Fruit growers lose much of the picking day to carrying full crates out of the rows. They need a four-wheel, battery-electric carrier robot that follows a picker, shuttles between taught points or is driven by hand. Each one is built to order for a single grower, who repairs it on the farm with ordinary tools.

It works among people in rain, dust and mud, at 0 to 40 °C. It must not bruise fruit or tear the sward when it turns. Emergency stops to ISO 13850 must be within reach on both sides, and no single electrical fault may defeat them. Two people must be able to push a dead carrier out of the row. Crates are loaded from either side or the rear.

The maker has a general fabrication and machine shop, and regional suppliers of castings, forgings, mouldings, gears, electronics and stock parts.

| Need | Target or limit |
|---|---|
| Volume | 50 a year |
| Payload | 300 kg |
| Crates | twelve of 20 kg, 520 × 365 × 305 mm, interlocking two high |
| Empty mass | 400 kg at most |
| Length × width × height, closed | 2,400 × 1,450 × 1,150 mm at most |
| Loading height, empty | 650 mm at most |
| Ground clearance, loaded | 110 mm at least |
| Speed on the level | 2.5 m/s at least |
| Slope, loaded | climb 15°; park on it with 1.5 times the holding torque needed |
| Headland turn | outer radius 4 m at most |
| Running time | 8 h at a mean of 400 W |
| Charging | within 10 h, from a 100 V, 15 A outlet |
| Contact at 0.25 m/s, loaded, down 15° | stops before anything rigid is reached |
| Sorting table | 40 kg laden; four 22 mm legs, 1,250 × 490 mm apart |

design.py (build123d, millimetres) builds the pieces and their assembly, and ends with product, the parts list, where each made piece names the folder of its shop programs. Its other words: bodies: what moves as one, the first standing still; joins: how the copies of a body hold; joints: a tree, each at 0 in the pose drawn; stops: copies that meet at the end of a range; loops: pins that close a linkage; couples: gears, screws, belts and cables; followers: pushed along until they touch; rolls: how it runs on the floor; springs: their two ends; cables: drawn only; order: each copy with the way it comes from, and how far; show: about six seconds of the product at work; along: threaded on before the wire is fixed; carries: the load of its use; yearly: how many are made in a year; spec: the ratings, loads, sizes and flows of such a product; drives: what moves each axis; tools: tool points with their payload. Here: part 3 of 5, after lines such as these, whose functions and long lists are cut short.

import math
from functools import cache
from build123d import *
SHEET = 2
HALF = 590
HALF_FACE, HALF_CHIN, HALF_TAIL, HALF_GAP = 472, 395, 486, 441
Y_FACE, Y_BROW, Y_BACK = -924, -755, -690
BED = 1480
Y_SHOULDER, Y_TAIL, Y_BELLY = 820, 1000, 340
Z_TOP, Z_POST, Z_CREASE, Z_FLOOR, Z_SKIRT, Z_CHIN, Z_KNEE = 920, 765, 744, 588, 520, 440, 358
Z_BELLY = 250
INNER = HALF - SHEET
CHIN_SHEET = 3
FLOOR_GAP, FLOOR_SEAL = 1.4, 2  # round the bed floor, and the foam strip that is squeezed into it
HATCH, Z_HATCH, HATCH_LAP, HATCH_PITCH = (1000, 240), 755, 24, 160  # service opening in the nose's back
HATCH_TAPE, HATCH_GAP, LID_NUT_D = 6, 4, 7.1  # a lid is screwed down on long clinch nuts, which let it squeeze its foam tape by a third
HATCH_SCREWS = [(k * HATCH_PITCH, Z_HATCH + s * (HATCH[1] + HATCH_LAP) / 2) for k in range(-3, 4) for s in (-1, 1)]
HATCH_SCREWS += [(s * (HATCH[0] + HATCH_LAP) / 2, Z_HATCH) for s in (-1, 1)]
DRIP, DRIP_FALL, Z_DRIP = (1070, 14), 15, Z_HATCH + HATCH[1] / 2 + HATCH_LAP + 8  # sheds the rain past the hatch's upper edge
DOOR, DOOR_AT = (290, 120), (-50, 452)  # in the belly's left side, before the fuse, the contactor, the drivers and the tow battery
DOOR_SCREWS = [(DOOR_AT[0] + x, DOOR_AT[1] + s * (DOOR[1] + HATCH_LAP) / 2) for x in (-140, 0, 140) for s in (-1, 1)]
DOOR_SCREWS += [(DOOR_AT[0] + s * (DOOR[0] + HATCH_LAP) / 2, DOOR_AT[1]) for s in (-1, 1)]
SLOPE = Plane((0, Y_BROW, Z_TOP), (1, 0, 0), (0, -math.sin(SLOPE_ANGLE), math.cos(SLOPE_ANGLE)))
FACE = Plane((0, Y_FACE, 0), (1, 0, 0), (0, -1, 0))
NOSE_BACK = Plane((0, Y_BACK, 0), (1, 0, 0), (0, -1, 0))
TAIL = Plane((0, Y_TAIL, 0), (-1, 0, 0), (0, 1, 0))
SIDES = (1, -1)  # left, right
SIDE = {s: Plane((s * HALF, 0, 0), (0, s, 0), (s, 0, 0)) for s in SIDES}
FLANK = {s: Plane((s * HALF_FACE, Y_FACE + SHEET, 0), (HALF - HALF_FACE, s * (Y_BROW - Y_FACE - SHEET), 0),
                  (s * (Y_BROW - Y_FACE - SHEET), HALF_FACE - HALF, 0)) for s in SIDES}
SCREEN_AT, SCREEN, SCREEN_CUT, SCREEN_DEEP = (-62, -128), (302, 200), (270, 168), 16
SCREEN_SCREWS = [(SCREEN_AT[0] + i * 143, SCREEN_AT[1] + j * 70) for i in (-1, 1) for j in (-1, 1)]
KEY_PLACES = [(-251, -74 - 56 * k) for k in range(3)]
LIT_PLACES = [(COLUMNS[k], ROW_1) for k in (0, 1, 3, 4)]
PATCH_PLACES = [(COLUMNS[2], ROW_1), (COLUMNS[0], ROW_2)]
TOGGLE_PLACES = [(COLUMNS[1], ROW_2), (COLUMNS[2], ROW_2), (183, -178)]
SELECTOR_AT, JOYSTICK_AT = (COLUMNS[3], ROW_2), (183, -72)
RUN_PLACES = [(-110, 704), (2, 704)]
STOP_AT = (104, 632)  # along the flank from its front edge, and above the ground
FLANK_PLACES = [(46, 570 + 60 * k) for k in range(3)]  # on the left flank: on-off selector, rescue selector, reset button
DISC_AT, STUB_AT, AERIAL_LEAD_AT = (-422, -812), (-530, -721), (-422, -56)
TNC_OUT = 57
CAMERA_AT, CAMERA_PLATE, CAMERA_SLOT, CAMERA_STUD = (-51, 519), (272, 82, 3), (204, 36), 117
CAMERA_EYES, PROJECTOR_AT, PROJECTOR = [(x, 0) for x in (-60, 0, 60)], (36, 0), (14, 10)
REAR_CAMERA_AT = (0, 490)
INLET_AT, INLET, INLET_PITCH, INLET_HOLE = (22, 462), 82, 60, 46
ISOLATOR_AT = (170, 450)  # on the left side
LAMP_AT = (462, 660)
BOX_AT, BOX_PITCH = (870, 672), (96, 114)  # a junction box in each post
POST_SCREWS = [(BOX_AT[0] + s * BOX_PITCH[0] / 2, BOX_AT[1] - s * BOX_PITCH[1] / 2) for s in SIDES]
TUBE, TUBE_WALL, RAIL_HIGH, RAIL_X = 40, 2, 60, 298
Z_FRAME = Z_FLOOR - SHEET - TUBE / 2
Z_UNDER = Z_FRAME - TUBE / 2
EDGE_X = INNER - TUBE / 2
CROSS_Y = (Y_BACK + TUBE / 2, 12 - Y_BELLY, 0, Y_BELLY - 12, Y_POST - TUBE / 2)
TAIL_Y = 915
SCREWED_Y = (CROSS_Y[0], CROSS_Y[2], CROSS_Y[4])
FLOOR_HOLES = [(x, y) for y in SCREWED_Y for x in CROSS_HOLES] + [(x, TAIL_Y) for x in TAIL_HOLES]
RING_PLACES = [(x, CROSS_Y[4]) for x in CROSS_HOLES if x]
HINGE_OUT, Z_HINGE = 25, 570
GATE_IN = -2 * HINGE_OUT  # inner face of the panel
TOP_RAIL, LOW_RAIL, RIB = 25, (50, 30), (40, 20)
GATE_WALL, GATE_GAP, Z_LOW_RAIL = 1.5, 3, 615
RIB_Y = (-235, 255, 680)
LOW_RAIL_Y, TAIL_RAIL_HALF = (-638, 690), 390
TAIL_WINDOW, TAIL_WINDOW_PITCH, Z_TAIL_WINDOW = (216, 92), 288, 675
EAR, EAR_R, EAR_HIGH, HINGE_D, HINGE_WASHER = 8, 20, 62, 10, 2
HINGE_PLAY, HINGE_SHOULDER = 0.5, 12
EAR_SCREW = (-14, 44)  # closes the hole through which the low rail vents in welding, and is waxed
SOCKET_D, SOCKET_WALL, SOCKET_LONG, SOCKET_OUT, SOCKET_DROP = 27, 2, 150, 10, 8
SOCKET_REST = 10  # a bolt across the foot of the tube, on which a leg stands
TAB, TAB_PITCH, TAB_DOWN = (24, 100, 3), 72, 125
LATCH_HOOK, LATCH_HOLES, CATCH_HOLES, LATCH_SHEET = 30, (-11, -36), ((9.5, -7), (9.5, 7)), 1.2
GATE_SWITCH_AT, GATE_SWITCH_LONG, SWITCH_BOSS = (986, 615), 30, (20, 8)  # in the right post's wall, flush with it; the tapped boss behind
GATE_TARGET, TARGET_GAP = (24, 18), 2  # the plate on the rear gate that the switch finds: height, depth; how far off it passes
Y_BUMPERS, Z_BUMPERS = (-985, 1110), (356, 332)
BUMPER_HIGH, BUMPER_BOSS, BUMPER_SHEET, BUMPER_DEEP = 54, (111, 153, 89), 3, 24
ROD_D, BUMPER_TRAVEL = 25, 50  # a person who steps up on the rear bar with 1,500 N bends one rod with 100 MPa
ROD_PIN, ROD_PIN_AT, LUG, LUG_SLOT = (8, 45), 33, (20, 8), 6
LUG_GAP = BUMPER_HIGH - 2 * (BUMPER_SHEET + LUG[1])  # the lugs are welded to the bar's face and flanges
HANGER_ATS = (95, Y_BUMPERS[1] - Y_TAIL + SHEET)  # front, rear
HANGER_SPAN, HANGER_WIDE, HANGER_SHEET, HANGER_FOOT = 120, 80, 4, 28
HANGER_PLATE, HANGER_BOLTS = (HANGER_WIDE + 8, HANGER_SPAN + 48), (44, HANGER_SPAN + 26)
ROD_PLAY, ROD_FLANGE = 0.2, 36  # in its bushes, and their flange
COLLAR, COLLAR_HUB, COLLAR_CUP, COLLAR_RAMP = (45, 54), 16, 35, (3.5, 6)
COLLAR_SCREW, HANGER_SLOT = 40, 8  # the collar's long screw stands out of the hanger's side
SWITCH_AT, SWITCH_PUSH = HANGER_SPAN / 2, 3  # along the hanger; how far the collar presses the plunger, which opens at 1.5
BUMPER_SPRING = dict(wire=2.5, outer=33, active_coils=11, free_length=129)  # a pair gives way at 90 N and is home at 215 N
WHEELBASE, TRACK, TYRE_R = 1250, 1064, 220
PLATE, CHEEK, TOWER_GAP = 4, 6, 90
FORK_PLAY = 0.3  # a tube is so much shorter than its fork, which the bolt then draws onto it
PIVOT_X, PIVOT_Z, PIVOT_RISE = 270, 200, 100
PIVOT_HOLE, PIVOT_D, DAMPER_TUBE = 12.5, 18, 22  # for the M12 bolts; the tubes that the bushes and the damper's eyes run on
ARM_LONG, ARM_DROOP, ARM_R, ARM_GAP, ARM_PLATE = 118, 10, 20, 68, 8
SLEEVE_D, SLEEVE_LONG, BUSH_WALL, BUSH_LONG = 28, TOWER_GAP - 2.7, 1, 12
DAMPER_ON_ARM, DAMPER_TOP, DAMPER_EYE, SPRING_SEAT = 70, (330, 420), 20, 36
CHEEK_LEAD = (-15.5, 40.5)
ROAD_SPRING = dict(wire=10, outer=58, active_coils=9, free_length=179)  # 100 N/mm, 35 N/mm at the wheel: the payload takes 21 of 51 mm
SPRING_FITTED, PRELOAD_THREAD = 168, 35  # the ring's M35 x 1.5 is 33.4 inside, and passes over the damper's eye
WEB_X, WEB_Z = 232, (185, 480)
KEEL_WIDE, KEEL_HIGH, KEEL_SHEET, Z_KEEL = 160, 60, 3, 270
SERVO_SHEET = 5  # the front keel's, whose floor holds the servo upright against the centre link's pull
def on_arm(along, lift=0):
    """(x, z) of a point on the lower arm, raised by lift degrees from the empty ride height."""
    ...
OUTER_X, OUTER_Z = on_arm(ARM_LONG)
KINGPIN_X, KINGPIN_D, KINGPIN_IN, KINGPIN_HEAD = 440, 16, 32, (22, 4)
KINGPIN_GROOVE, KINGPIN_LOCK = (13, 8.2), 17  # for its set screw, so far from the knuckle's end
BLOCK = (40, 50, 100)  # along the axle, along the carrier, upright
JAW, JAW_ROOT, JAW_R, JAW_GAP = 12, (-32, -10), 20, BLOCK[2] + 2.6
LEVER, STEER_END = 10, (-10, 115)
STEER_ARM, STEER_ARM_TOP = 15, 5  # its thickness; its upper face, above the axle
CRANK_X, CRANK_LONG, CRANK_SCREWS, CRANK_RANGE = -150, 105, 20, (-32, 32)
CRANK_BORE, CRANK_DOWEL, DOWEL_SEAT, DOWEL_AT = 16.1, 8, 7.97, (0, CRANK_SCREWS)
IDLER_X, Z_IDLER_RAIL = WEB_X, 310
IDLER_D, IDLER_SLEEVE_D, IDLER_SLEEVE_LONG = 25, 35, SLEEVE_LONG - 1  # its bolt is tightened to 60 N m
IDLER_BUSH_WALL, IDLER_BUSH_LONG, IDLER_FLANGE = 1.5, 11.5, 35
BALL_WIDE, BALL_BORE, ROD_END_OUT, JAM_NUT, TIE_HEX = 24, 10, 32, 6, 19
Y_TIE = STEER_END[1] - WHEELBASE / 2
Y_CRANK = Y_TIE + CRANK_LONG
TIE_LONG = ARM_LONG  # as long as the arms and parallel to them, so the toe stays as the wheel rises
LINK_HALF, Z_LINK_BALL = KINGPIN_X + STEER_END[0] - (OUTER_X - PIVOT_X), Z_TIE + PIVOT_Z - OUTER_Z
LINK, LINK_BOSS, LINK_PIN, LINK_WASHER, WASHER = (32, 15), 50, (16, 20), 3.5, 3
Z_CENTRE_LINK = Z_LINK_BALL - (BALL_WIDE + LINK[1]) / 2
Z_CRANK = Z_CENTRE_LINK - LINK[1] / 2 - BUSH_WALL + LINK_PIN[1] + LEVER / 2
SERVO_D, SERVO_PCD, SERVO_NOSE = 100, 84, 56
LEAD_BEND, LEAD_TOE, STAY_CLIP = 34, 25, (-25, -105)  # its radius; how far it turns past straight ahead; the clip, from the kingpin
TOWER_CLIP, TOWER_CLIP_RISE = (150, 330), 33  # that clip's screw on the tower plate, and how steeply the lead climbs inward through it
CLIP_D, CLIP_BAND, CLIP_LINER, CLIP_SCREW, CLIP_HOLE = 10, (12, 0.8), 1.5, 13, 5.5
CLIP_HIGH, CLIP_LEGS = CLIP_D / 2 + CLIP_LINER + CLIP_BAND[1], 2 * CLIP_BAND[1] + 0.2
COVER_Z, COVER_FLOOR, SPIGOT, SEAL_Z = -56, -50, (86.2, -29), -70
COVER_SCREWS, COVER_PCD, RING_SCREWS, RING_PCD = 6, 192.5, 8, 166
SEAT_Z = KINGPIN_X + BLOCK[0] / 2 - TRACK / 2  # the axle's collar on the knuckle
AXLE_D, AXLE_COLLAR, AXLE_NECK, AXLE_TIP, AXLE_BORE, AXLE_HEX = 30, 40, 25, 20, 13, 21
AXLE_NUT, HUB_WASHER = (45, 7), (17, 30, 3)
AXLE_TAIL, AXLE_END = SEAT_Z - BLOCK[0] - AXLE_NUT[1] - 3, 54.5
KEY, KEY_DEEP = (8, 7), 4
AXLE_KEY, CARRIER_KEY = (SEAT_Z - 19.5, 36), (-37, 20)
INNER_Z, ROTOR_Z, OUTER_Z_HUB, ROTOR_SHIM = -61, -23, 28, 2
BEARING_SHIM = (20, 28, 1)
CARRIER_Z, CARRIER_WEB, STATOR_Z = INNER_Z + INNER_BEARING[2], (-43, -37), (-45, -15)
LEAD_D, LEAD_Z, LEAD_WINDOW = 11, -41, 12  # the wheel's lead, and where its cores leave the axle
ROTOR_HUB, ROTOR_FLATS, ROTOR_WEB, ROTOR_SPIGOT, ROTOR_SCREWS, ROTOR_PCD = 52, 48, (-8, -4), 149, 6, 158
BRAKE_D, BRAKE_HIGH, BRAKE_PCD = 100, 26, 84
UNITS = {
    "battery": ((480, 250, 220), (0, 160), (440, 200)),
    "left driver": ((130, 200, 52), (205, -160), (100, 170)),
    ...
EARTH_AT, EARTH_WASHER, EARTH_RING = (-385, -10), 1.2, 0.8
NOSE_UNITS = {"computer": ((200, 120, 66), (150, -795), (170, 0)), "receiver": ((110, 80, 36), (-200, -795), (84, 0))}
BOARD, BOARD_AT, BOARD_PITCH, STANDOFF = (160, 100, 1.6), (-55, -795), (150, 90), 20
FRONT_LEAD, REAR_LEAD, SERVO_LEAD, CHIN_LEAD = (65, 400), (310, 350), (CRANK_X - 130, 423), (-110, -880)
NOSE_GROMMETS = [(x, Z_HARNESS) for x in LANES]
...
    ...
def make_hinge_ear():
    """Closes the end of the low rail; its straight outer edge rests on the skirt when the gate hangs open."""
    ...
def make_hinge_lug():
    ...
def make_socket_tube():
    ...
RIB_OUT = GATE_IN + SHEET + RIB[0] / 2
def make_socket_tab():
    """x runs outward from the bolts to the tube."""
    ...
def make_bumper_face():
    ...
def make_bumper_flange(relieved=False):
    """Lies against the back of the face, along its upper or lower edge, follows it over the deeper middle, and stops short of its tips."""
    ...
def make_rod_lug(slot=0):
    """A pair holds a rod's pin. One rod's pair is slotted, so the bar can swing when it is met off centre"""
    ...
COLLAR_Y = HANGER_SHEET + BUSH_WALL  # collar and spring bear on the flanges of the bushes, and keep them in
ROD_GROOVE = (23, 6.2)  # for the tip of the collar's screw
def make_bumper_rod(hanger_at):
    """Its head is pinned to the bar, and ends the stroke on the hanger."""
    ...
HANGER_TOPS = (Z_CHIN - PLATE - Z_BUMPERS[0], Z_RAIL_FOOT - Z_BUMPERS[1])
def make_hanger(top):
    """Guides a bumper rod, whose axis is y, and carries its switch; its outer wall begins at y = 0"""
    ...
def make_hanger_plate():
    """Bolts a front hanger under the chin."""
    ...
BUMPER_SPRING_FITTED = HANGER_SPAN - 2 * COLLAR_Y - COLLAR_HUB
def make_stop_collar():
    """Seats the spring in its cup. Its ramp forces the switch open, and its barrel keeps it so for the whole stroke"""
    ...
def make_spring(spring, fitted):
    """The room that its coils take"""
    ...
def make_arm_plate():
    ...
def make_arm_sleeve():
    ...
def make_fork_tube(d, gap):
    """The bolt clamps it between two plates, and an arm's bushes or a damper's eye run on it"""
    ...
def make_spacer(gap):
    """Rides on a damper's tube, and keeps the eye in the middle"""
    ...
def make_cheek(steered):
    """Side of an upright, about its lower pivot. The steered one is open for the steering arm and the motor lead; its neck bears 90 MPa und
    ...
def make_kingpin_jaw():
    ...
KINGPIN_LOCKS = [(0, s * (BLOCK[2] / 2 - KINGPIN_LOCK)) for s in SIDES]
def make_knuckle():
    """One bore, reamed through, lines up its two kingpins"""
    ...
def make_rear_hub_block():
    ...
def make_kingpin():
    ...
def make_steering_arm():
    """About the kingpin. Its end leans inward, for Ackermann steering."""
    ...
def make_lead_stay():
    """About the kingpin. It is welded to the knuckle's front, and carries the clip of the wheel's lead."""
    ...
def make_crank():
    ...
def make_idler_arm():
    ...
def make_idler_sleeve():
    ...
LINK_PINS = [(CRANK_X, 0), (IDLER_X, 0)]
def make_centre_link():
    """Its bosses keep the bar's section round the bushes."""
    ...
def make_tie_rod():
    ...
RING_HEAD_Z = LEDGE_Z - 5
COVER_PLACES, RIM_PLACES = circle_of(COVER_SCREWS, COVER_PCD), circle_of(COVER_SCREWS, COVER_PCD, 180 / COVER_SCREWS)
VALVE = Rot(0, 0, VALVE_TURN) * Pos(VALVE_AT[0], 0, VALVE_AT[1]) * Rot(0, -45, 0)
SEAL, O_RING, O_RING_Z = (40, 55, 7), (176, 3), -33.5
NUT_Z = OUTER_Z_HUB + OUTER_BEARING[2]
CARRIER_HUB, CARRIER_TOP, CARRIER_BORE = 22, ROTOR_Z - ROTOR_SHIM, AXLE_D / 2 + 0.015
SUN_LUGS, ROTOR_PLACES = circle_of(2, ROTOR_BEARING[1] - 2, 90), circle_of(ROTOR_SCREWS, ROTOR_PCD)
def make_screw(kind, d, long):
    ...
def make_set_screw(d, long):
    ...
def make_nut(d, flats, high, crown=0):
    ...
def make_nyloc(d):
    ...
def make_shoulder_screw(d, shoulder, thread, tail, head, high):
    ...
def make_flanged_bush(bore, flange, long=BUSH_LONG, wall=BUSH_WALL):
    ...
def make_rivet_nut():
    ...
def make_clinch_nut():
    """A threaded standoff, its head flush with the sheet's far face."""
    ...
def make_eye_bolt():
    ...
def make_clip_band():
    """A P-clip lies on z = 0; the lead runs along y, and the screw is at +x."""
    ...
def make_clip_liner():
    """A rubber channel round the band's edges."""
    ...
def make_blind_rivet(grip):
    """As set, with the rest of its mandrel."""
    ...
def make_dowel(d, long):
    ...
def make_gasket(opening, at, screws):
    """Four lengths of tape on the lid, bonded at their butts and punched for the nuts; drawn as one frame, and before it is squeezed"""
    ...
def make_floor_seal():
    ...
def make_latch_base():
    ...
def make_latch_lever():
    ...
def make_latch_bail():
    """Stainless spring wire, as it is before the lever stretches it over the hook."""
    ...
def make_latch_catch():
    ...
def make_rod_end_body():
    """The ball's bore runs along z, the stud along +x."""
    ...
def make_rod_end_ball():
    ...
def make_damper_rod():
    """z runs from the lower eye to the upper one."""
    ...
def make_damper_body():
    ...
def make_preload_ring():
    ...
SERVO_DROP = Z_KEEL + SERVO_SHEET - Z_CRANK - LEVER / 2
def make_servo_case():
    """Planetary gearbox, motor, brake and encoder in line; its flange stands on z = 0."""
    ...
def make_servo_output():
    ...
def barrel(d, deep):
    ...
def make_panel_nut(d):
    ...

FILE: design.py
def make_camera_lens():
    return round_part([(0, 1), (11.9, 1), (11.9, 2.5), (7, 3.6), (0, 4)])


def make_inlet():
    with BuildPart() as inlet:
        with BuildSketch():
            RectangleRounded(INLET, INLET, 16)
        extrude(amount=5)
        revolve(spun([(0, -36), (INLET_HOLE / 2 - 0.5, -36), (INLET_HOLE / 2 - 0.5, 0), (31, 0), (31, 11), (27, 15), (0, 15)]), Axis.Z)
        with Locations((0, 33, 5)):  # hinge of the weather cap
            Box(24, 9, 9, align=FOOT)
        pierce(Plane.XY, corners_of((INLET_PITCH, INLET_PITCH)), 4.5, 6)
    return inlet.part


def make_isolator():
    """Flange, wing knob and two M8 studs"""
    with BuildPart() as isolator:
        with BuildSketch():
            RectangleRounded(INLET_PITCH + 12, INLET_PITCH + 12, 6)
        extrude(amount=5)
        revolve(spun([(0, 12 - ISOLATOR_DEEP), (INLET_HOLE / 2 - 0.5, 12 - ISOLATOR_DEEP), (INLET_HOLE / 2 - 0.5, 0), (24, 0), (24, 10), (22, 12), (0, 12)]), Axis.Z)
        with BuildSketch(Plane.XY.offset(12)):
            SlotOverall(44, 12, rotation=90)
        extrude(amount=13)
        with Locations(*[(x, y, -ISOLATOR_DEEP) for x, y in corners_of((ISOLATOR_STUDS, 0))]):
            Cylinder(4, 12, align=FOOT)
        pierce(Plane.XY, corners_of((INLET_PITCH, INLET_PITCH)), 4.5, 6)
    return isolator.part


def make_lead_socket(d):
    return round_part([*barrel(d, LEAD_SOCKET_DEEP), (d / 2 + 3, 0), (d / 2 + 3, 3), (d / 2 - 2, 3), (d / 2 - 2, 13), (0, 13)])


def make_lead_plug(d):
    """A wheel's lead is threaded through axle nut and cheek with bare crimp contacts, which then snap into the plug"""
    long = LEAD_PLUG_OUT[d]
    return round_part([(d / 2 - 2, 3), (d / 2 + 1, 3), (d / 2 + 1, long - 12), (d / 4 + 1.5, long), (0, long), (0, 14), (d / 2 - 2, 14)])


SWITCH_HEAD, SWITCH_TRAVEL = 30, 4


def make_bumper_switch():
    return round_part([(3.05, -13), (6, -13), (6, 0), (8.5, 0), (8.5, SWITCH_HEAD - 4), (4, SWITCH_HEAD), (0, SWITCH_HEAD),
                       (0, 5 + SWITCH_TRAVEL), (4.1, 5 + SWITCH_TRAVEL), (4.1, 2), (3.05, 2)])


def make_switch_plunger():
    tip = (COLLAR[0] - HANGER_WIDE) / 2 - SWITCH_PUSH
    with BuildPart() as plunger:
        revolve(spun([(0, tip + 3), (3, tip + 3), (3, 2), (4, 2), (4, 5), (0, 5)]), Axis.Z)
        with Locations((0, 0, tip + 3)):
            Sphere(3)
    return plunger.part


def make_lamp():
    return round_part([*barrel(22, 40), (14.5, 0), (14.5, 6), (10, 11), (0, 11)])


def make_junction_box():
    """Its back lies on z = 0; x runs along the carrier, y up."""
    with BuildPart() as box:
        with BuildSketch():
            RectangleRounded(BOX_PITCH[0] + 18, BOX_PITCH[1] + 18, 8)
        extrude(amount=30)
        pierce(Plane.XY, corners_of(BOX_PITCH), 6, 14)
    return box.part


def make_unit(size, pitch, fins=0, posts=(), handles=False):
    """A cased electrical unit on z = 0, with tapped feet, cooling fins, terminal posts and handles."""
    with BuildPart() as unit:
        with BuildSketch():
            RectangleRounded(*size[:2], 5)
        extrude(amount=size[2])
        if fins:
            with Locations((0, 0, size[2])), GridLocations(size[0] / (fins + 1), 0, fins, 1):
                Box(size[0] / (2 * fins + 2), size[1] - 40, 16, mode=CUT)
        if posts:
            with Locations(*[(x, y, size[2]) for x, y in posts]):
                Cylinder(7, 12, align=FOOT)
        if handles:
            with Locations(*[(s * (size[0] / 2 - 20), 20, size[2]) for s in SIDES]):
                Box(14, 130, 40, align=FOOT)
                Box(14, 106, 30, align=FOOT, mode=CUT)
        pierce(Plane.XY, corners_of(pitch), 6, 14)
    return unit.part


def make_stop_board():
    """The bare board; its relays, plugs and other parts are placed when it is made"""
    with BuildPart() as board:
        with BuildSketch():
            Rectangle(*BOARD[:2])
        extrude(amount=BOARD[2])
        pierce(Plane.XY, corners_of(BOARD_PITCH), 3.2)
    return board.part


# ---- Where each copy stands
HERE, FLIP, UPRIGHT = Location(), Rot(180, 0, 0), Rot(90, 0, 0)
CORNER_NAMES = ("front left", "front right", "rear left", "rear right")
CORNERS = [(s, end) for end in (-1, 1) for s in SIDES]
GATES = {"left gate": 1, "right gate": -1, "rear gate": 0}


def lift(z):
    return Pos(0, 0, z)


def on(plane, places, z=0):
    return [Location(plane) * Pos(x, y, z) for x, y in places]


def each(frames, *places):
    return [frame * place for frame in frames for place in places]


def behind(frames, deep=SHEET):
    """For nuts and screws on the far side of a wall."""
    return each(frames, lift(-deep) * FLIP)


def at_corner(k, x, y, z):
    s, end = CORNERS[k]
    return s * x, end * (WHEELBASE / 2 + y), z


def across_corner(k, x, z, y):
    """On the line of a pivot, y from the axle toward the nearer end; z looks away from the axle."""
    return Location(Plane(at_corner(k, x, y, z), (1, 0, 0), (0, CORNERS[k][1] * math.copysign(1, y), 0)))


def pivots(points, *ys):
    return [across_corner(k, x, z, y) for k in range(4) for x, z in points for y in ys]


def across_gate(side, out, along, z, way=None):
    """x outward from a gate's hinge axis and y up; with way, z looks that way along the hinge."""
    origin = (side * (HALF + HINGE_OUT + out), along, z) if side else (along, Y_TAIL + HINGE_OUT + out, z)
    if way:
        return Location(Plane(origin, (0, 0, 1), (0, way, 0) if side else (way, 0, 0)))
    return Location(Plane(origin, (side, 0, 0), (0, -side, 0)) if side else Plane(origin, (0, 1, 0), (1, 0, 0)))


def at_hinges(past, turned=False, at=(0, 0)):
    ends = lambda side: zip(LOW_RAIL_Y if side else (-TAIL_RAIL_HALF, TAIL_RAIL_HALF), (-1, 1))
    return [across_gate(side, at[0], end + way * past, Z_HINGE + at[1], way * turned) for side in GATES.values() for end, way in ends(side)]


def top_rail_place(side):
    a, b = (Plane(frame) for frame in latch_frames(side))
    return Location(Plane((a.origin + b.origin) / 2 - a.z_dir * TOP_RAIL / 2, a.z_dir.cross(a.x_dir), a.x_dir))


def crosswise(y):
    return Location(Plane((0, y, Z_FRAME), (0, 1, 0), (1, 0, 0)))


CORNER = [Pos(0, end * WHEELBASE / 2, 0) * Rot(0, 0, 0 if s > 0 else 180) for s, end in CORNERS]
AXLES = [Pos(0, end * WHEELBASE / 2, 0) for end in (-1, 1)]
HUB = each(CORNER, Location(Plane((TRACK / 2, 0, TYRE_R), (0, -1, 0), (1, 0, 0))))
KNUCKLE = each(CORNER, Pos(KINGPIN_X, 0, TYRE_R))
STEERED = [Pos(s * KINGPIN_X, -WHEELBASE / 2, TYRE_R) * Rot(0, 0 if s > 0 else 180, 0) for s in SIDES]
# On each side, a clip on the stay and one on the tower. The lead runs through them along -y on the left, and along +y on the right.
CLIPS = [frame for s in SIDES for hand in [Rot(0, 0, 0 if s > 0 else 180)] for frame in (
    Pos(s * (KINGPIN_X + STAY_CLIP[0]), STAY_CLIP[1] - WHEELBASE / 2, TYRE_R + PLATE / 2) * hand,
    Pos(s * TOWER_CLIP[0], -(WHEELBASE + TOWER_GAP) / 2 - PLATE, TOWER_CLIP[1]) * UPRIGHT * Rot(0, 0, -s * (90 + TOWER_CLIP_RISE)) * hand * Pos(-CLIP_SCREW, 0))]
ARM_PIVOTS = [(x, z + rise) for rise in (0, PIVOT_RISE) for x, z in ((PIVOT_X, PIVOT_Z), (OUTER_X, OUTER_Z))]
PIVOT_ENDS = {way: [across_corner(k, x, z, way * (TOWER_GAP / 2 + (PLATE if x == PIVOT_X else CHEEK))) for k in range(4) for x, z in ARM_PIVOTS] for way in (-1, 1)}
DAMPER_FOOT = on_arm(DAMPER_ON_ARM)
DAMPER = each(CORNER, Pos(DAMPER_FOOT[0], 0, DAMPER_FOOT[1]) * Rot(0, math.degrees(math.atan2(DAMPER_TOP[0] - DAMPER_FOOT[0], DAMPER_TOP[1] - DAMPER_FOOT[1])), 0))
TIE = [Pos(s * LINK_HALF, Y_TIE, Z_LINK_BALL) * Rot(0, 0, 0 if s > 0 else 180) * Rot(0, ARM_DROOP, 0) for s in SIDES]
EYES = each(TIE, HERE, Pos(TIE_LONG, 0, 0) * Rot(0, 0, 180))
BALLS = [Pos(eye.position) for eye in EYES]
SERVO = Pos(CRANK_X, Y_CRANK, Z_KEEL + SERVO_SHEET)
IDLER_TUBE = TOWER_GAP - FORK_PLAY
IDLER = Pos(IDLER_X, Y_CRANK, Z_CRANK + (LEVER + IDLER_TUBE) / 2)
CENTRE_LINK = Pos(0, Y_TIE, Z_CENTRE_LINK)
BUMPER = [Pos(0, Y_BUMPERS[0], Z_BUMPERS[0]), Pos(0, Y_BUMPERS[1], Z_BUMPERS[1]) * Rot(0, 0, 180)]
BUMPER_EDGES = each(BUMPER, *[Rot(0, a, 0) * lift(BUMPER_HIGH / 2) for a in (180, 0)])  # each bar's lower, then its upper
ROD = each(BUMPER, *[Pos(s * RAIL_X, 0, 0) for s in SIDES])
GUIDE = [rod * Pos(0, HANGER_ATS[j // 2], 0) for j, rod in enumerate(ROD)]
HANGER = [guide * Pos(0, HANGER_SPAN, 0) * Rot(0, 0, 180) if j % 2 else guide for j, guide in enumerate(GUIDE)]  # their switches look inward
HANGER_TOP = each(GUIDE[:2], Pos(0, HANGER_SPAN / 2, HANGER_TOPS[0] + PLATE))
SWITCH = each(HANGER, Pos(-HANGER_WIDE / 2, SWITCH_AT, 0) * Rot(0, -90, 0))
LUG_PAIR = [lift(j * (LUG_GAP + LUG[1]) / 2) for j in (-1, 1)]
INWARD = Rot(-90, 0, 0)
COLLARS = [guide * Pos(0, COLLAR_Y, 0) * INWARD * Rot(0, 0, 0 if j % 2 else 180) for j, guide in enumerate(GUIDE)]  # their screws look outward
LATCH = [frame for side in GATES.values() for frame in latch_frames(side)]
CAMERA = on(FACE, [CAMERA_AT]) + on(TAIL, [REAR_CAMERA_AT])
STOPS = [Location(FLANK[s]) * Pos(s * STOP_AT[0], STOP_AT[1]) for s in SIDES]
INLET_PLACE = on(SIDE[-1], [(-INLET_AT[0], INLET_AT[1])])
TOP, BELLY_FLOOR, CHIN_FLOOR = Plane.XY.offset(Z_TOP), Plane.XY.offset(Z_BELLY + CHIN_SHEET), Plane.XY.offset(Z_CHIN + CHIN_SHEET)
POST_WALL = {s: Plane((s * (HALF_GAP + SHEET), 0, 0), (0, s, 0), (s, 0, 0)) for s in SIDES}
GATE_SWITCH = on(POST_WALL[-1], [(-GATE_SWITCH_AT[0], GATE_SWITCH_AT[1])])
SOCKET = [(s, k, RIB_Y[k] - RIB[1] / 2 - TAB[2] / 2) for s in SIDES for k in (0, 1)]
TAB_BOLTS = [across_gate(s, RIB_OUT, y - TAB[2] / 2, tab_z(k) + j * TAB_PITCH / 2, -1) for s, k, y in SOCKET for j in (-1, 1)]
SOCKET_TUBES = [Pos(s * (HALF + HINGE_OUT + SOCKET_OUT), y, gate_top(RIB_Y[1]) - SOCKET_DROP) for s, k, y in SOCKET]  # all at one height, for equal legs
SOCKET_RESTS = each(SOCKET_TUBES, Pos(0, -SOCKET_D / 2, SOCKET_REST - SOCKET_LONG) * UPRIGHT)
SQUARE, LIT, RUN = on(SLOPE, KEY_PLACES), on(SLOPE, LIT_PLACES), on(FACE, RUN_PLACES) + on(FLANK[1], FLANK_PLACES[2:])
SELECTORS, RESCUE = on(SLOPE, [SELECTOR_AT]) + on(FLANK[1], FLANK_PLACES[:1]), on(FLANK[1], FLANK_PLACES[1:2])
LAMPS = on(TAIL, [(-s * LAMP_AT[0], LAMP_AT[1]) for s in SIDES])
ISOLATOR = on(SIDE[1], [ISOLATOR_AT])
LEAD_SOCKETS = on(Plane.XZ, FRONT_SOCKETS, Y_BELLY) + each(on(Plane.XZ, REAR_SOCKETS, -Y_BELLY), FLIP)
SERVO_PLUG = on(Plane.XZ, [SERVO_LEAD], Y_BELLY)
ANTENNA_PLUG = on(TOP, [(DISC_AT[0], DISC_AT[1] - TNC_OUT)], 11)
EARTH = on(BELLY_FLOOR, [EARTH_AT])[0] * Rot(0, 0, 90)

AT = {
    "Main rail": [Pos(s * RAIL_X, Y_BACK + MAIN_RAIL_LONG / 2, Z_UNDER - RAIL_HIGH / 2) * UPRIGHT for s in SIDES],
    "Floor member": [crosswise(y) for y in SCREWED_Y],
    "Belly member": [crosswise(y) for y in CROSS_Y if y not in SCREWED_Y],
    "Tail member": [crosswise(TAIL_Y)],
    "Edge rail": [Pos(s * EDGE_X, Y_BACK + BED / 2, Z_FRAME) * UPRIGHT for s in SIDES],
    "Tower plate": each(AXLES, *[Pos(0, j * (TOWER_GAP + PLATE) / 2, 0) * UPRIGHT for j in (-1, 1)]),
    "Tower web": each(CORNER, Location(Plane((WEB_X, 0, sum(WEB_Z) / 2), (0, 1, 0), (1, 0, 0)))),

    "Front keel": [Pos(CRANK_X, -Y_BELLY, Z_KEEL)],
    "Rear keel": [Pos(0, Y_BELLY, Z_KEEL) * Rot(0, 0, 180)],
    "Idler rail": [Pos(IDLER_X, -Y_BELLY, Z_IDLER_RAIL) * UPRIGHT],
    "Front belly wall": [Pos(0, SHEET / 2 - Y_BELLY, 0) * UPRIGHT],
    "Rear belly wall": [Pos(0, Y_BELLY - SHEET / 2, 0) * UPRIGHT],
    "Belly floor": [lift(Z_BELLY)],
    "Nose wing": [lift(Z_SKIRT + SHEET / 2) * Rot(0, a, 0) for a in (0, 180)],
    "Nose back": [Location(NOSE_BACK)],
    "Drip strip": [Pos(0, Y_BACK, Z_DRIP) * Rot(-DRIP_FALL, 0, 0)],
    "Post cap": [lift(Z_POST - SHEET / 2) * Rot(0, a, 0) for a in (0, 180)],
    "Tail skirt": [Location(TAIL)],
    "Hinge lug": at_hinges(1.5 * EAR + HINGE_WASHER + HINGE_PLAY),
    "Bed floor": [lift(Z_FLOOR - SHEET)],
    "Rivet nut": on(Plane.XY, FLOOR_HOLES, Z_FLOOR - SHEET),
    "Floor screw, thread lock": on(Plane.XY, [p for p in FLOOR_HOLES if p not in RING_PLACES], Z_FLOOR),
    "Lashing eye": on(Plane.XY, RING_PLACES, Z_FLOOR),
    "Floor seal": [Pos(s * (INNER - FLOOR_SEAL / 2), Y_BACK + BED / 2, Z_FLOOR - SHEET) for s in SIDES],
    "Hatch gasket": on(NOSE_BACK, [(0, Z_HATCH)], -HATCH_GAP / 2),
    "Hatch": on(NOSE_BACK, [(0, Z_HATCH)], -SHEET - HATCH_GAP),
    "Clinch nut": each(on(NOSE_BACK, HATCH_SCREWS, SHEET), FLIP),
    "Hatch screw, thread lock": behind(on(NOSE_BACK, HATCH_SCREWS), SHEET + HATCH_GAP),
    "Door gasket": each(on(SIDE[1], [DOOR_AT], HATCH_GAP / 2), FLIP),
    "Service door": on(SIDE[1], [DOOR_AT], HATCH_GAP),
    "Door nut": on(SIDE[1], DOOR_SCREWS, -SHEET),
    "Door screw, thread lock": on(SIDE[1], DOOR_SCREWS, HATCH_GAP + SHEET),
    # gates
    "Side gate panel": [Location(Plane((s * (HALF + HINGE_OUT + GATE_IN + SHEET / 2), 0, 0), (0, 1, 0), (1, 0, 0))) for s in SIDES],
    "Rear gate panel": [Pos(0, Y_TAIL + HINGE_OUT + GATE_IN + SHEET / 2, 0) * UPRIGHT],
    "Side top rail": [top_rail_place(s) for s in SIDES],
    "Rear top rail": [top_rail_place(0)],
    "Side low rail": [across_gate(s, GATE_IN + SHEET + LOW_RAIL[0] / 2, sum(LOW_RAIL_Y) / 2, Z_LOW_RAIL) for s in SIDES],
    "Rear low rail": [across_gate(0, GATE_IN + SHEET + LOW_RAIL[0] / 2, 0, Z_LOW_RAIL)],
    **{name: [Pos(s * (HALF + HINGE_OUT + RIB_OUT), y, Z_RIB) for s in SIDES] for name, y in zip(("Tall rib", "Middle rib", "Short rib"), RIB_Y)},
    "Rear gate rib": [Pos(s * TAIL_WINDOW_PITCH / 2, Y_TAIL + HINGE_OUT + RIB_OUT, (Z_RIB + Z_TAIL_RAIL) / 2) * Rot(0, 0, 90) for s in SIDES],
    "Gate target": [across_gate(0, GATE_IN + SHEET + GATE_TARGET[1] / 2, TARGET_GAP + PLATE / 2 - HALF_GAP, GATE_SWITCH_AT[1], -1)],
    "Switch boss": GATE_SWITCH,
    "Gate switch, thread lock": each(GATE_SWITCH, lift(-SHEET)),
    "Hinge ear": at_hinges(EAR / 2),
    "Hinge washer": at_hinges(EAR, True),
    "Hinge screw, thread lock": at_hinges(EAR + HINGE_SHOULDER, True),
    "Ear screw, thread lock": at_hinges(EAR, True, EAR_SCREW),
    "Socket tab": [across_gate(s, RIB_OUT, y, tab_z(k)) for s, k, y in SOCKET],
    "Socket tube": SOCKET_TUBES,
    "Rest bolt": SOCKET_RESTS,
    "Rest nut": behind(SOCKET_RESTS, SOCKET_D),
    "Socket screw, thread lock": TAB_BOLTS,
    "Socket nut": each(TAB_BOLTS, lift(-TAB[2])),
    **{name: LATCH for name in ("Latch base", "Latch lever", "Latch bail")},
    "Latch catch": each(LATCH, Pos(LATCH_HOOK, 0)),
    "Latch rivet": each(LATCH, *[Pos(x, 0, LATCH_SHEET) for x in LATCH_HOLES]),
    "Catch rivet": each(LATCH, *[Pos(LATCH_HOOK + x, y, LATCH_SHEET) for x, y in CATCH_HOLES]),
    # bumpers
    "Bumper face": BUMPER,
    "Relieved bumper flange": BUMPER_EDGES[:1],
    "Bumper flange": BUMPER_EDGES[1:],
    "Rod lug": each(ROD[::2], *LUG_PAIR),
    "Slotted rod lug": each(ROD[1::2], *LUG_PAIR),
    "Front bumper rod": each(ROD[:2], INWARD),
    "Rear bumper rod": each(ROD[2:], INWARD),
    "Rod pin": each(ROD, Pos(0, ROD_PIN_AT, -ROD_PIN[1] / 2)),
    "Front hanger": HANGER[:2],
    "Rear hanger": HANGER[2:],
    "Hanger plate": HANGER_TOP,
    "Hanger bolt": [p for top in HANGER_TOP for p in on(top, corners_of(HANGER_BOLTS), CHIN_SHEET)],
    "Hanger nut": [p for top in HANGER_TOP for p in behind(on(top, corners_of(HANGER_BOLTS)), PLATE)],
    "Rod bush": each(GUIDE, Pos(0, HANGER_SHEET, 0) * INWARD, Pos(0, HANGER_SPAN - HANGER_SHEET, 0) * UPRIGHT),
    "Stop collar": COLLARS,
    "Collar screw, thread lock": each(COLLARS, Pos(-ROD_GROOVE[0] / 2 - COLLAR_SCREW, 0, COLLAR_HUB / 2) * Rot(0, -90, 0)),
    "Bumper spring": each(GUIDE, Pos(0, COLLAR_Y + COLLAR_HUB, 0) * INWARD),
    "Bumper switch": SWITCH,
    "Switch plunger": SWITCH,
    "Bumper switch nut": behind(SWITCH, HANGER_SHEET),
    # suspension
    "Arm plate": each(CORNER, *[Pos(PIVOT_X, j * (ARM_GAP + ARM_PLATE) / 2, PIVOT_Z + rise) * Rot(0, ARM_DROOP, 0) * UPRIGHT for rise in (0, PIVOT_RISE) for j in (-1, 1)]),
    "Arm sleeve": pivots(ARM_PIVOTS, 0),
    "Arm bush": pivots(ARM_PIVOTS, -SLEEVE_LONG / 2, SLEEVE_LONG / 2),
    "Pivot tube": pivots(ARM_PIVOTS, 0),
    "Pivot bolt": PIVOT_ENDS[1],
    "Pivot nut": PIVOT_ENDS[-1],
    "Damper head bolt": pivots([DAMPER_TOP], -TOWER_GAP / 2 - PLATE),
    "Damper head nut": pivots([DAMPER_TOP], TOWER_GAP / 2 + PLATE),
    "Damper foot bolt": pivots([DAMPER_FOOT], ARM_GAP / 2 + ARM_PLATE),
    "Damper foot nut": pivots([DAMPER_FOOT], -ARM_GAP / 2 - ARM_PLATE),
    "Damper head tube": pivots([DAMPER_TOP], 0),
    "Damper foot tube": pivots([DAMPER_FOOT], 0),
    "Long spacer": each(pivots([DAMPER_TOP], 0), HERE, FLIP),
    "Short spacer": each(pivots([DAMPER_FOOT], 0), HERE, FLIP),
    **{name: DAMPER for name in ("Damper body", "Damper rod", "Preload ring")},
    "Road spring": each(DAMPER, lift(SPRING_SEAT)),
    **{name: each(frames, *[Pos(OUTER_X, j * (TOWER_GAP + CHEEK) / 2, OUTER_Z) * UPRIGHT for j in (-1, 1)]) for name, frames in (("Front cheek", CORNER[:2]), ("Rear cheek", CORNER[2:]))},
    "Rear hub block": KNUCKLE[2:],
    # steering
    "Kingpin jaw": each(KNUCKLE[:2], *[lift(j * (JAW_GAP + JAW) / 2) for j in (-1, 1)]),
    "Kingpin bush": each(KNUCKLE[:2], lift(-JAW_GAP / 2), lift(JAW_GAP / 2) * FLIP),
    "Kingpin": each(KNUCKLE[:2], FLIP * lift(BLOCK[2] / 2), lift(BLOCK[2] / 2)),
    "Kingpin screw, thread lock": each(STEERED, *on(Plane.XZ, KINGPIN_LOCKS, KINGPIN_GROOVE[0] / 2 + 16)),
    "Knuckle": STEERED,
    "Steering arm": [lift(STEER_ARM_TOP - STEER_ARM / 2) * knuckle for knuckle in STEERED],
    "Lead stay": STEERED,
    "Lead clip": CLIPS,
    "Lead clip liner": CLIPS,
    "Clip screw": each(CLIPS, Pos(CLIP_SCREW, 0, CLIP_LEGS)),
    "Clip nut": behind(each(CLIPS, Pos(CLIP_SCREW, 0)), PLATE),
    "Steering servo case": [SERVO],
    "Steering servo output": [SERVO],
    "Servo screw, thread lock": behind(on(SERVO, circle_of(4, SERVO_PCD, 45)), SERVO_SHEET),
    "Steering crank": [Pos(CRANK_X, Y_CRANK, Z_CRANK)],
    "Crank screw, thread lock": behind(on(SERVO, circle_of(4, 2 * CRANK_SCREWS, 45)), SERVO_DROP + LEVER),
    "Crank dowel": on(SERVO, [DOWEL_AT], -SERVO_DROP - LEVER),
    "Idler sleeve": [IDLER],
    "Idler bush": each([IDLER], FLIP * lift(IDLER_SLEEVE_LONG / 2), lift(IDLER_SLEEVE_LONG / 2)),
    "Idler tube": [IDLER],
    "Idler arm": [Pos(IDLER_X, Y_CRANK, Z_CRANK)],
    "Idler washer": [IDLER * lift(IDLER_TUBE / 2)],
    "Idler bolt": [IDLER * lift(IDLER_TUBE / 2 + WASHER)],
    "Idler nut": behind([IDLER], IDLER_TUBE / 2 + LEVER),
    "Centre link": [CENTRE_LINK],
    "Link bush": behind(on(CENTRE_LINK, LINK_PINS), LINK[1] / 2),
    "Link washer": on(CENTRE_LINK, LINK_PINS, LINK[1] / 2),
    "Link pin, thread lock": behind(on(CENTRE_LINK, LINK_PINS), LINK[1] / 2 + BUSH_WALL),
    "Tie rod": each(TIE, Pos(TIE_LONG / 2, 0, 0) * Rot(0, 90, 0)),
    "Rod end body": EYES,
    "Rod end ball": BALLS,
    "Jam nut": each(EYES, Pos(ROD_END_OUT, 0, 0) * Rot(0, -90, 0)),
    "Rod end bolt": each(BALLS, lift(BALL_WIDE / 2)),
    "Rod end nut": [behind([ball], BALL_WIDE / 2 + thick)[0] for ball, thick in zip(BALLS, 2 * (LINK[1], STEER_ARM))],
    # in-wheel drives
    **{name: HUB for name in ("Axle", "Stator carrier", "Wheel motor stator", "Wheel motor rotor", "Rotor disc", "Brake body", "Brake disc",
                              "Sun gear", "Planet carrier", "Ring gear", "Wheel shell", "Wheel cover", "Rim ring", "Hub cap")},
    "Axle key": each(HUB, *[Rot(0, 0, a) * Pos(AXLE_D / 2 - KEY_DEEP, 0, AXLE_KEY[0]) * Rot(0, 90, 0) for a in (0, 180)]),
    "Carrier key": each(HUB, Pos(AXLE_D / 2 - KEY_DEEP, 0, CARRIER_KEY[0]) * Rot(0, 90, 0)),
    **{f"{name} bearing {part} ring": each(HUB, lift(z)) for name, z in (("Inboard", INNER_Z), ("Rotor", ROTOR_Z), ("Outboard", OUTER_Z_HUB)) for part in ("inner", "outer")},
    "Rotor shim": each(HUB, lift(CARRIER_TOP)),
    "Shaft seal": each(HUB, lift(SEAL_Z)),
    "Cover O-ring": each(HUB, lift(O_RING_Z)),
    "Axle nut, thread lock": behind(HUB, BLOCK[0] - SEAT_Z),
    "Bearing shim": each(HUB, lift(OUTER_Z_HUB - BEARING_SHIM[2])),
    "Hub washer": each(HUB, lift(NUT_Z)),
    "Hub nut, thread lock": each(HUB, lift(NUT_Z + HUB_WASHER[2])),
    "Brake screw, thread lock": [p for hub in HUB for p in behind(on(hub, circle_of(3, BRAKE_PCD)), -CARRIER_WEB[0])],
    "Ring screw, thread lock": [p for hub in HUB for p in behind(on(hub, circle_of(RING_SCREWS, RING_PCD, 45)), -RING_HEAD_Z)],
    "Rotor screw, thread lock": [p for hub in HUB for p in on(hub, ROTOR_PLACES, ROTOR_WEB[1])],
    "Cover screw, thread lock": [p for hub in HUB for p in behind(on(hub, COVER_PLACES), -COVER_Z)],
    "Rim screw, thread lock": [p for hub in HUB for p in behind(on(hub, RIM_PLACES), -COVER_Z)],
    "Tyre valve": each(HUB, VALVE),
    "Tyre": [Location(Plane(hub.position, (0, -1, 0), (-1, 0, 0))) * Rot(0, 0, 21) for hub in HUB],
    # console and electrics
    "Square button": SQUARE, "White cap": SQUARE[:1], "Orange cap": SQUARE[1:2], "Blue cap": SQUARE[2:],
    "Lit button": LIT, "White lens": LIT[:1], "Amber lens": LIT[1:2], "Green lens": LIT[2:3], "Red lens": LIT[3:],
    "Push button": RUN, "Green cap": RUN[::2], "Red cap": RUN[1:2],
    "Emergency stop button body": STOPS, "Emergency stop button head": STOPS,
    "Selector switch": SELECTORS, "Selector knob": SELECTORS, "Rescue switch": RESCUE, "Rescue knob": RESCUE,
    "Isolator": ISOLATOR,
    "Isolator screw": on(ISOLATOR[0], corners_of((INLET_PITCH, INLET_PITCH)), 5),
    "Isolator nut": behind(on(ISOLATOR[0], corners_of((INLET_PITCH, INLET_PITCH)))),
    "Lead socket": LEAD_SOCKETS, "Lead plug": LEAD_SOCKETS, "Servo socket": SERVO_PLUG, "Servo plug": SERVO_PLUG,
    "Toggle switch": on(SLOPE, TOGGLE_PLACES), "Joystick": on(SLOPE, [JOYSTICK_AT]), "Blanking patch": on(SLOPE, PATCH_PLACES),
    "Tail lamp": LAMPS, "Stub antenna": on(TOP, [STUB_AT]),
    "Panel nut M12": behind(on(SLOPE, TOGGLE_PLACES)),
    "Panel nut M16": behind(SQUARE + LIT + on(TOP, [STUB_AT]) + SERVO_PLUG),
    "Panel nut M22": behind(RUN + STOPS + SELECTORS + RESCUE + LAMPS),
    "Panel nut M30": behind(on(SLOPE, [JOYSTICK_AT])),
    "Panel nut M32": behind(LEAD_SOCKETS),
    "GNSS antenna base": on(TOP, [DISC_AT]), "GNSS antenna dome": on(TOP, [DISC_AT]), "Antenna bolt": behind(on(TOP, [DISC_AT])),
    "Antenna plug": ANTENNA_PLUG, "Antenna boot": ANTENNA_PLUG,
    "Screen": on(SLOPE, [SCREEN_AT]), "Screen glass": on(SLOPE, [SCREEN_AT]), "Screen screw, thread lock": behind(on(SLOPE, SCREEN_SCREWS)),
    "Camera plate": CAMERA, "Stereo camera": each(CAMERA, lift(-SHEET)),
    "Camera lens": each(CAMERA, *[Pos(x, y, -SHEET) for x, y in CAMERA_EYES]),
    "Camera stud": each(CAMERA, *[Pos(s * CAMERA_STUD, 0, CAMERA_PLATE[2]) * FLIP for s in SIDES]),
    "Camera nut": behind(each(CAMERA, *[Pos(s * CAMERA_STUD, 0) for s in SIDES]), SHEET + 3),
    "Charging inlet": INLET_PLACE,
    "Inlet screw": on(INLET_PLACE[0], corners_of((INLET_PITCH, INLET_PITCH)), 5),
    "Inlet nut": behind(on(INLET_PLACE[0], corners_of((INLET_PITCH, INLET_PITCH)))),
    "Junction box": [on(POST_WALL[s], [(s * BOX_AT[0], BOX_AT[1])])[0] for s in SIDES],
    "Junction screw": [p for s in SIDES for p in behind(on(POST_WALL[s], [(s * y, z) for y, z in POST_SCREWS]))],
    **{name: on(BELLY_FLOOR, [UNITS[u][1] for u in units]) for name, units in (
        ("Battery", ["battery"]), ("Motor driver", ["left driver", "right driver"]), ("Contactor", ["contactor"]), ("Main fuse", ["fuse"]),
        ("Converter", ["converter"]), ("Inertial sensor", ["imu"]), ("Charger", ["charger"]), ("Tow battery", ["tow battery"]))},
    **{name: on(CHIN_FLOOR, [NOSE_UNITS[u][1]]) for name, u in (("Computer", "computer"), ("GNSS receiver", "receiver"))},
    "Unit screw, thread lock": [p for floor, units in ((BELLY_FLOOR, UNITS), (CHIN_FLOOR, NOSE_UNITS)) for _, at, pitch in units.values()
                                for p in behind(on(floor, corners_of(pitch, at)), CHIN_SHEET)],
    "Standoff": on(CHIN_FLOOR, corners_of(BOARD_PITCH, BOARD_AT), -CHIN_SHEET),
    "Stop board": on(CHIN_FLOOR, [BOARD_AT], STANDOFF - CHIN_SHEET),
    "Board screw": on(CHIN_FLOOR, corners_of(BOARD_PITCH, BOARD_AT), STANDOFF - CHIN_SHEET + BOARD[2]),
    "Grommet": [*on(Plane.XZ, NOSE_GROMMETS, Y_BELLY), *on(Plane.XZ, REAR_GROMMETS, SHEET - Y_BELLY), *on(NOSE_BACK, NOSE_GROMMETS, SHEET), *on(SLOPE, [AERIAL_LEAD_AT])],
    "Chin grommet": on(CHIN_FLOOR, [CHIN_LEAD]),
    "Cheek grommet": [across_corner(k, OUTER_X + CHEEK_LEAD[0], OUTER_Z + CHEEK_LEAD[1], -TOWER_GAP / 2 - CHEEK) for k in (2, 3)],
    "Window liner": each(HUB, Pos(-AXLE_D / 2, 0, LEAD_Z) * Rot(0, -90, 0)),
    "Axle grommet": behind(HUB, -AXLE_TAIL),
    "Earth stud": [EARTH * lift(-CHIN_SHEET)], "Earth lock washer": [EARTH], "Earth terminal": [EARTH * lift(EARTH_WASHER)], "Earth nut": [EARTH * lift(EARTH_WASHER + EARTH_RING)],
}


def placed(name, piece):
    return [place * piece for place in AT.get(name, [HERE])]


if __name__ == "__main__":
    assembly = Compound(children=[
        *placed("Main rail", make_main_rail()),  # Main rail
        *placed("Floor member", make_floor_member()),  # Floor member
        *placed("Belly member", make_plain_member()),  # Belly member
        *placed("Tail member", make_tail_member()),  # Tail member
        *placed("Edge rail", make_edge_rail()),  # Edge rail
        *placed("Tower plate", make_tower_plate()),  # Tower plate
        *placed("Tower web", make_tower_web()),  # Tower web
        *placed("Front keel", make_keel(servo=True)),  # Front keel
        *placed("Rear keel", make_keel()),  # Rear keel
        *placed("Idler rail", make_idler_rail()),  # Idler rail
        *placed("Front belly wall", make_belly_wall(NOSE_GROMMETS, FRONT_SOCKETS, SERVO_LEAD)),  # Front belly wall
        *placed("Rear belly wall", make_belly_wall(REAR_GROMMETS, REAR_SOCKETS)),  # Rear belly wall
        *placed("Belly floor", make_belly_floor()),  # Belly floor
        *placed("Left side panel", make_side_panel(1)),  # Left side panel
        *placed("Right side panel", make_side_panel(-1)),  # Right side panel
        *placed("Nose skin", make_nose_skin()),  # Nose skin
        *placed("Chin", make_chin()),  # Chin
        *placed("Nose wing", make_nose_wing()),  # Nose wing
        *placed("Nose back", make_nose_back()),  # Nose back
        *placed("Drip strip", make_drip_strip()),  # Drip strip
        *placed("Screen hood", make_hood()),  # Screen hood
        *placed("Antenna bracket", make_antenna_bracket()),  # Antenna bracket
        *placed("Left post wall", make_post_wall(1)),  # Left post wall
        *placed("Right post wall", make_post_wall(-1)),  # Right post wall
        *placed("Post cap", make_post_cap()),  # Post cap
        *placed("Tail skirt", make_tail_skirt()),  # Tail skirt
        *placed("Hinge lug", make_hinge_lug()),  # Hinge lug
        *placed("Bed floor", make_bed_floor()),  # Bed floor
        *placed("Rivet nut", make_rivet_nut()),  # Rivet nut
        *placed("Floor screw, thread lock", make_screw("ISO7380", 6, 16)),  # Floor screw, thread lock
        *placed("Lashing eye", make_eye_bolt()),  # Lashing eye
        *placed("Floor seal", make_floor_seal()),  # Floor seal
        *placed("Hatch gasket", make_gasket(HATCH, (0, Z_HATCH), HATCH_SCREWS)),  # Hatch gasket
        *placed("Hatch", make_hatch()),  # Hatch
        *placed("Clinch nut", make_clinch_nut()),  # Clinch nut
        *placed("Hatch screw, thread lock", make_screw("ISO7380", 5, 10)),  # Hatch screw, thread lock
        *placed("Door gasket", make_gasket(DOOR, DOOR_AT, DOOR_SCREWS)),  # Door gasket
        *placed("Service door", make_service_door()),  # Service door
        *placed("Door nut", make_clinch_nut()),  # Door nut
        *placed("Door screw, thread lock", make_screw("ISO7380", 5, 10)),  # Door screw, thread lock
        *placed("Side gate panel", make_side_gate_panel()),  # Side gate panel
        *placed("Rear gate panel", make_rear_gate_panel()),  # Rear gate panel
        *placed("Side top rail", make_top_rail(1)),  # Side top rail
        *placed("Rear top rail", make_top_rail(0)),  # Rear top rail
        *placed("Side low rail", make_side_low_rail()),  # Side low rail
        *placed("Rear low rail", make_rear_low_rail()),  # Rear low rail
        *placed("Tall rib", make_gate_rib(0)),  # Tall rib
        *placed("Middle rib", make_gate_rib(1)),  # Middle rib
        *placed("Short rib", make_gate_rib(2)),  # Short rib
        *placed("Rear gate rib", make_rear_gate_rib()),  # Rear gate rib
        *placed("Gate target", make_gate_target()),  # Gate target
        *placed("Switch boss", make_switch_boss()),  # Switch boss
        *placed("Gate switch, thread lock", make_gate_switch()),  # Gate switch, thread lock
        *placed("Hinge ear", make_hinge_ear()),  # Hinge ear
        *placed("Hinge washer", round_part(ring(10.5, 20, 0, HINGE_WASHER))),  # Hinge washer
        *placed("Hinge screw, thread lock", make_shoulder_screw(HINGE_D, HINGE_SHOULDER, 8, 11, 16, 7)),  # Hinge screw, thread lock
        *placed("Ear screw, thread lock", make_screw("ISO4762", 8, 10)),  # Ear screw, thread lock
        *placed("Socket tab", make_socket_tab()),  # Socket tab
        *placed("Socket tube", make_socket_tube()),  # Socket tube
        *placed("Rest bolt", make_screw("ISO4017", 6, 35)),  # Rest bolt
        *placed("Rest nut", make_nyloc(6)),  # Rest nut
        *placed("Socket screw, thread lock", make_screw("ISO7380", 6, 16)),  # Socket screw, thread lock
        *placed("Socket nut", make_rivet_nut()),  # Socket nut
        *placed("Latch base", make_latch_base()),  # Latch base
        *placed("Latch lever", make_latch_lever()),  # Latch lever
        *placed("Latch bail", make_latch_bail()),  # Latch bail
        *placed("Latch catch", make_latch_catch()),  # Latch catch
        *placed("Latch rivet", make_blind_rivet(LATCH_SHEET + GATE_WALL)),  # Latch rivet
        *placed("Catch rivet", make_blind_rivet(LATCH_SHEET + SHEET)),  # Catch rivet
        *placed("Bumper face", make_bumper_face()),  # Bumper face
        *placed("Relieved bumper flange", make_bumper_flange(relieved=True)),  # Relieved bumper flange
        *placed("Bumper flange", make_bumper_flange()),  # Bumper flange
        *placed("Rod lug", make_rod_lug()),  # Rod lug
        *placed("Slotted rod lug", make_rod_lug(LUG_SLOT)),  # Slotted rod lug
        *placed("Front bumper rod", make_bumper_rod(HANGER_ATS[0])),  # Front bumper rod
        *placed("Rear bumper rod", make_bumper_rod(HANGER_ATS[1])),  # Rear bumper rod
        *placed("Rod pin", make_dowel(*ROD_PIN)),  # Rod pin
        *placed("Front hanger", make_hanger(HANGER_TOPS[0])),  # Front hanger
        *placed("Rear hanger", make_hanger(HANGER_TOPS[1])),  # Rear hanger
        *placed("Hanger plate", make_hanger_plate()),  # Hanger plate
        *placed("Hanger bolt", make_screw("ISO7380", 8, 20)),  # Hanger bolt
        *placed("Hanger nut", make_nyloc(8)),  # Hanger nut
        *placed("Rod bush", make_flanged_bush(ROD_D, ROD_FLANGE, HANGER_SHEET + 0.5)),  # Rod bush
        *placed("Stop collar", make_stop_collar()),  # Stop collar
        *placed("Collar screw, thread lock", make_screw("ISO4762", 6, COLLAR_SCREW)),  # Collar screw, thread lock
        *placed("Bumper spring", make_spring(BUMPER_SPRING, BUMPER_SPRING_FITTED)),  # Bumper spring
        *placed("Bumper switch", make_bumper_switch()),  # Bumper switch
        *placed("Switch plunger", make_switch_plunger()),  # Switch plunger

        *placed("Bumper switch nut", make_panel_nut(12)),  # Bumper switch nut
        *placed("Arm plate", make_arm_plate()),  # Arm plate
        *placed("Arm sleeve", make_arm_sleeve()),  # Arm sleeve
        *placed("Arm bush", make_flanged_bush(PIVOT_D, 26)),  # Arm bush
        *placed("Pivot tube", make_fork_tube(PIVOT_D, TOWER_GAP)),  # Pivot tube
        *placed("Pivot bolt", make_screw("ISO4017", 12, 120)),  # Pivot bolt
        *placed("Pivot nut", make_nyloc(12)),  # Pivot nut
        *placed("Damper head bolt", make_screw("ISO4017", 12, 120)),  # Damper head bolt
        *placed("Damper head nut", make_nyloc(12)),  # Damper head nut
        *placed("Damper foot bolt", make_screw("ISO4017", 12, 100)),  # Damper foot bolt
        *placed("Damper foot nut", make_nyloc(12)),  # Damper foot nut
        *placed("Long spacer", make_spacer(TOWER_GAP)),  # Long spacer
        *placed("Short spacer", make_spacer(ARM_GAP)),  # Short spacer
        *placed("Damper body", make_damper_body()),  # Damper body
        *placed("Damper rod", make_damper_rod()),  # Damper rod
        *placed("Damper head tube", make_fork_tube(DAMPER_TUBE, TOWER_GAP)),  # Damper head tube
        *placed("Damper foot tube", make_fork_tube(DAMPER_TUBE, ARM_GAP)),  # Damper foot tube
        *placed("Preload ring", make_preload_ring()),  # Preload ring
        *placed("Road spring", make_spring(ROAD_SPRING, SPRING_FITTED)),  # Road spring
        *placed("Front cheek", make_cheek(steered=True)),  # Front cheek
        *placed("Rear cheek", make_cheek(steered=False)),  # Rear cheek
        *placed("Rear hub block", make_rear_hub_block()),  # Rear hub block
        *placed("Kingpin jaw", make_kingpin_jaw()),  # Kingpin jaw
        *placed("Kingpin bush", make_flanged_bush(KINGPIN_D, 24)),  # Kingpin bush
        *placed("Kingpin", make_kingpin()),  # Kingpin
        *placed("Kingpin screw, thread lock", make_set_screw(8, 16)),  # Kingpin screw, thread lock
        *placed("Knuckle", make_knuckle()),  # Knuckle
        *placed("Steering arm", make_steering_arm()),  # Steering arm
        *placed("Lead stay", make_lead_stay()),  # Lead stay
        *placed("Lead clip", make_clip_band()),  # Lead clip
        *placed("Lead clip liner", make_clip_liner()),  # Lead clip liner
        *placed("Clip screw", make_screw("ISO7380", 5, 16)),  # Clip screw
        *placed("Clip nut", make_nyloc(5)),  # Clip nut
        *placed("Steering servo case", make_servo_case()),  # Steering servo case
        *placed("Steering servo output", make_servo_output()),  # Steering servo output
        *placed("Servo screw, thread lock", make_screw("ISO4762", 8, 20)),  # Servo screw, thread lock
        *placed("Steering crank", make_crank()),  # Steering crank
        *placed("Crank screw, thread lock", make_screw("ISO4762", 8, 25)),  # Crank screw, thread lock
        *placed("Crank dowel", make_dowel(CRANK_DOWEL, 2 * LEVER)),  # Crank dowel
        *placed("Idler sleeve", make_idler_sleeve()),  # Idler sleeve
        *placed("Idler bush", make_flanged_bush(IDLER_D, IDLER_FLANGE, IDLER_BUSH_LONG, IDLER_BUSH_WALL)),  # Idler bush
        *placed("Idler tube", make_fork_tube(IDLER_D, TOWER_GAP)),  # Idler tube
        *placed("Idler arm", make_idler_arm()),  # Idler arm
        *placed("Idler washer", round_part(ring(13, 37, 0, WASHER))),  # Idler washer
        *placed("Idler bolt", make_screw("ISO4017", 12, 120)),  # Idler bolt
        *placed("Idler nut", make_nyloc(12)),  # Idler nut
        *placed("Centre link", make_centre_link()),  # Centre link
        *placed("Link bush", make_flanged_bush(LINK_PIN[0], 24)),  # Link bush
        *placed("Link washer", round_part(ring(LINK_PIN[0] + 0.2, 26, 0, LINK_WASHER))),  # Link washer
        *placed("Link pin, thread lock", make_shoulder_screw(*LINK_PIN, 12, 18, 24, 11)),  # Link pin, thread lock
        *placed("Tie rod", make_tie_rod()),  # Tie rod
        *placed("Rod end body", make_rod_end_body()),  # Rod end body
        *placed("Rod end ball", make_rod_end_ball()),  # Rod end ball
        *placed("Jam nut", make_nut(12, 18, JAM_NUT)),  # Jam nut
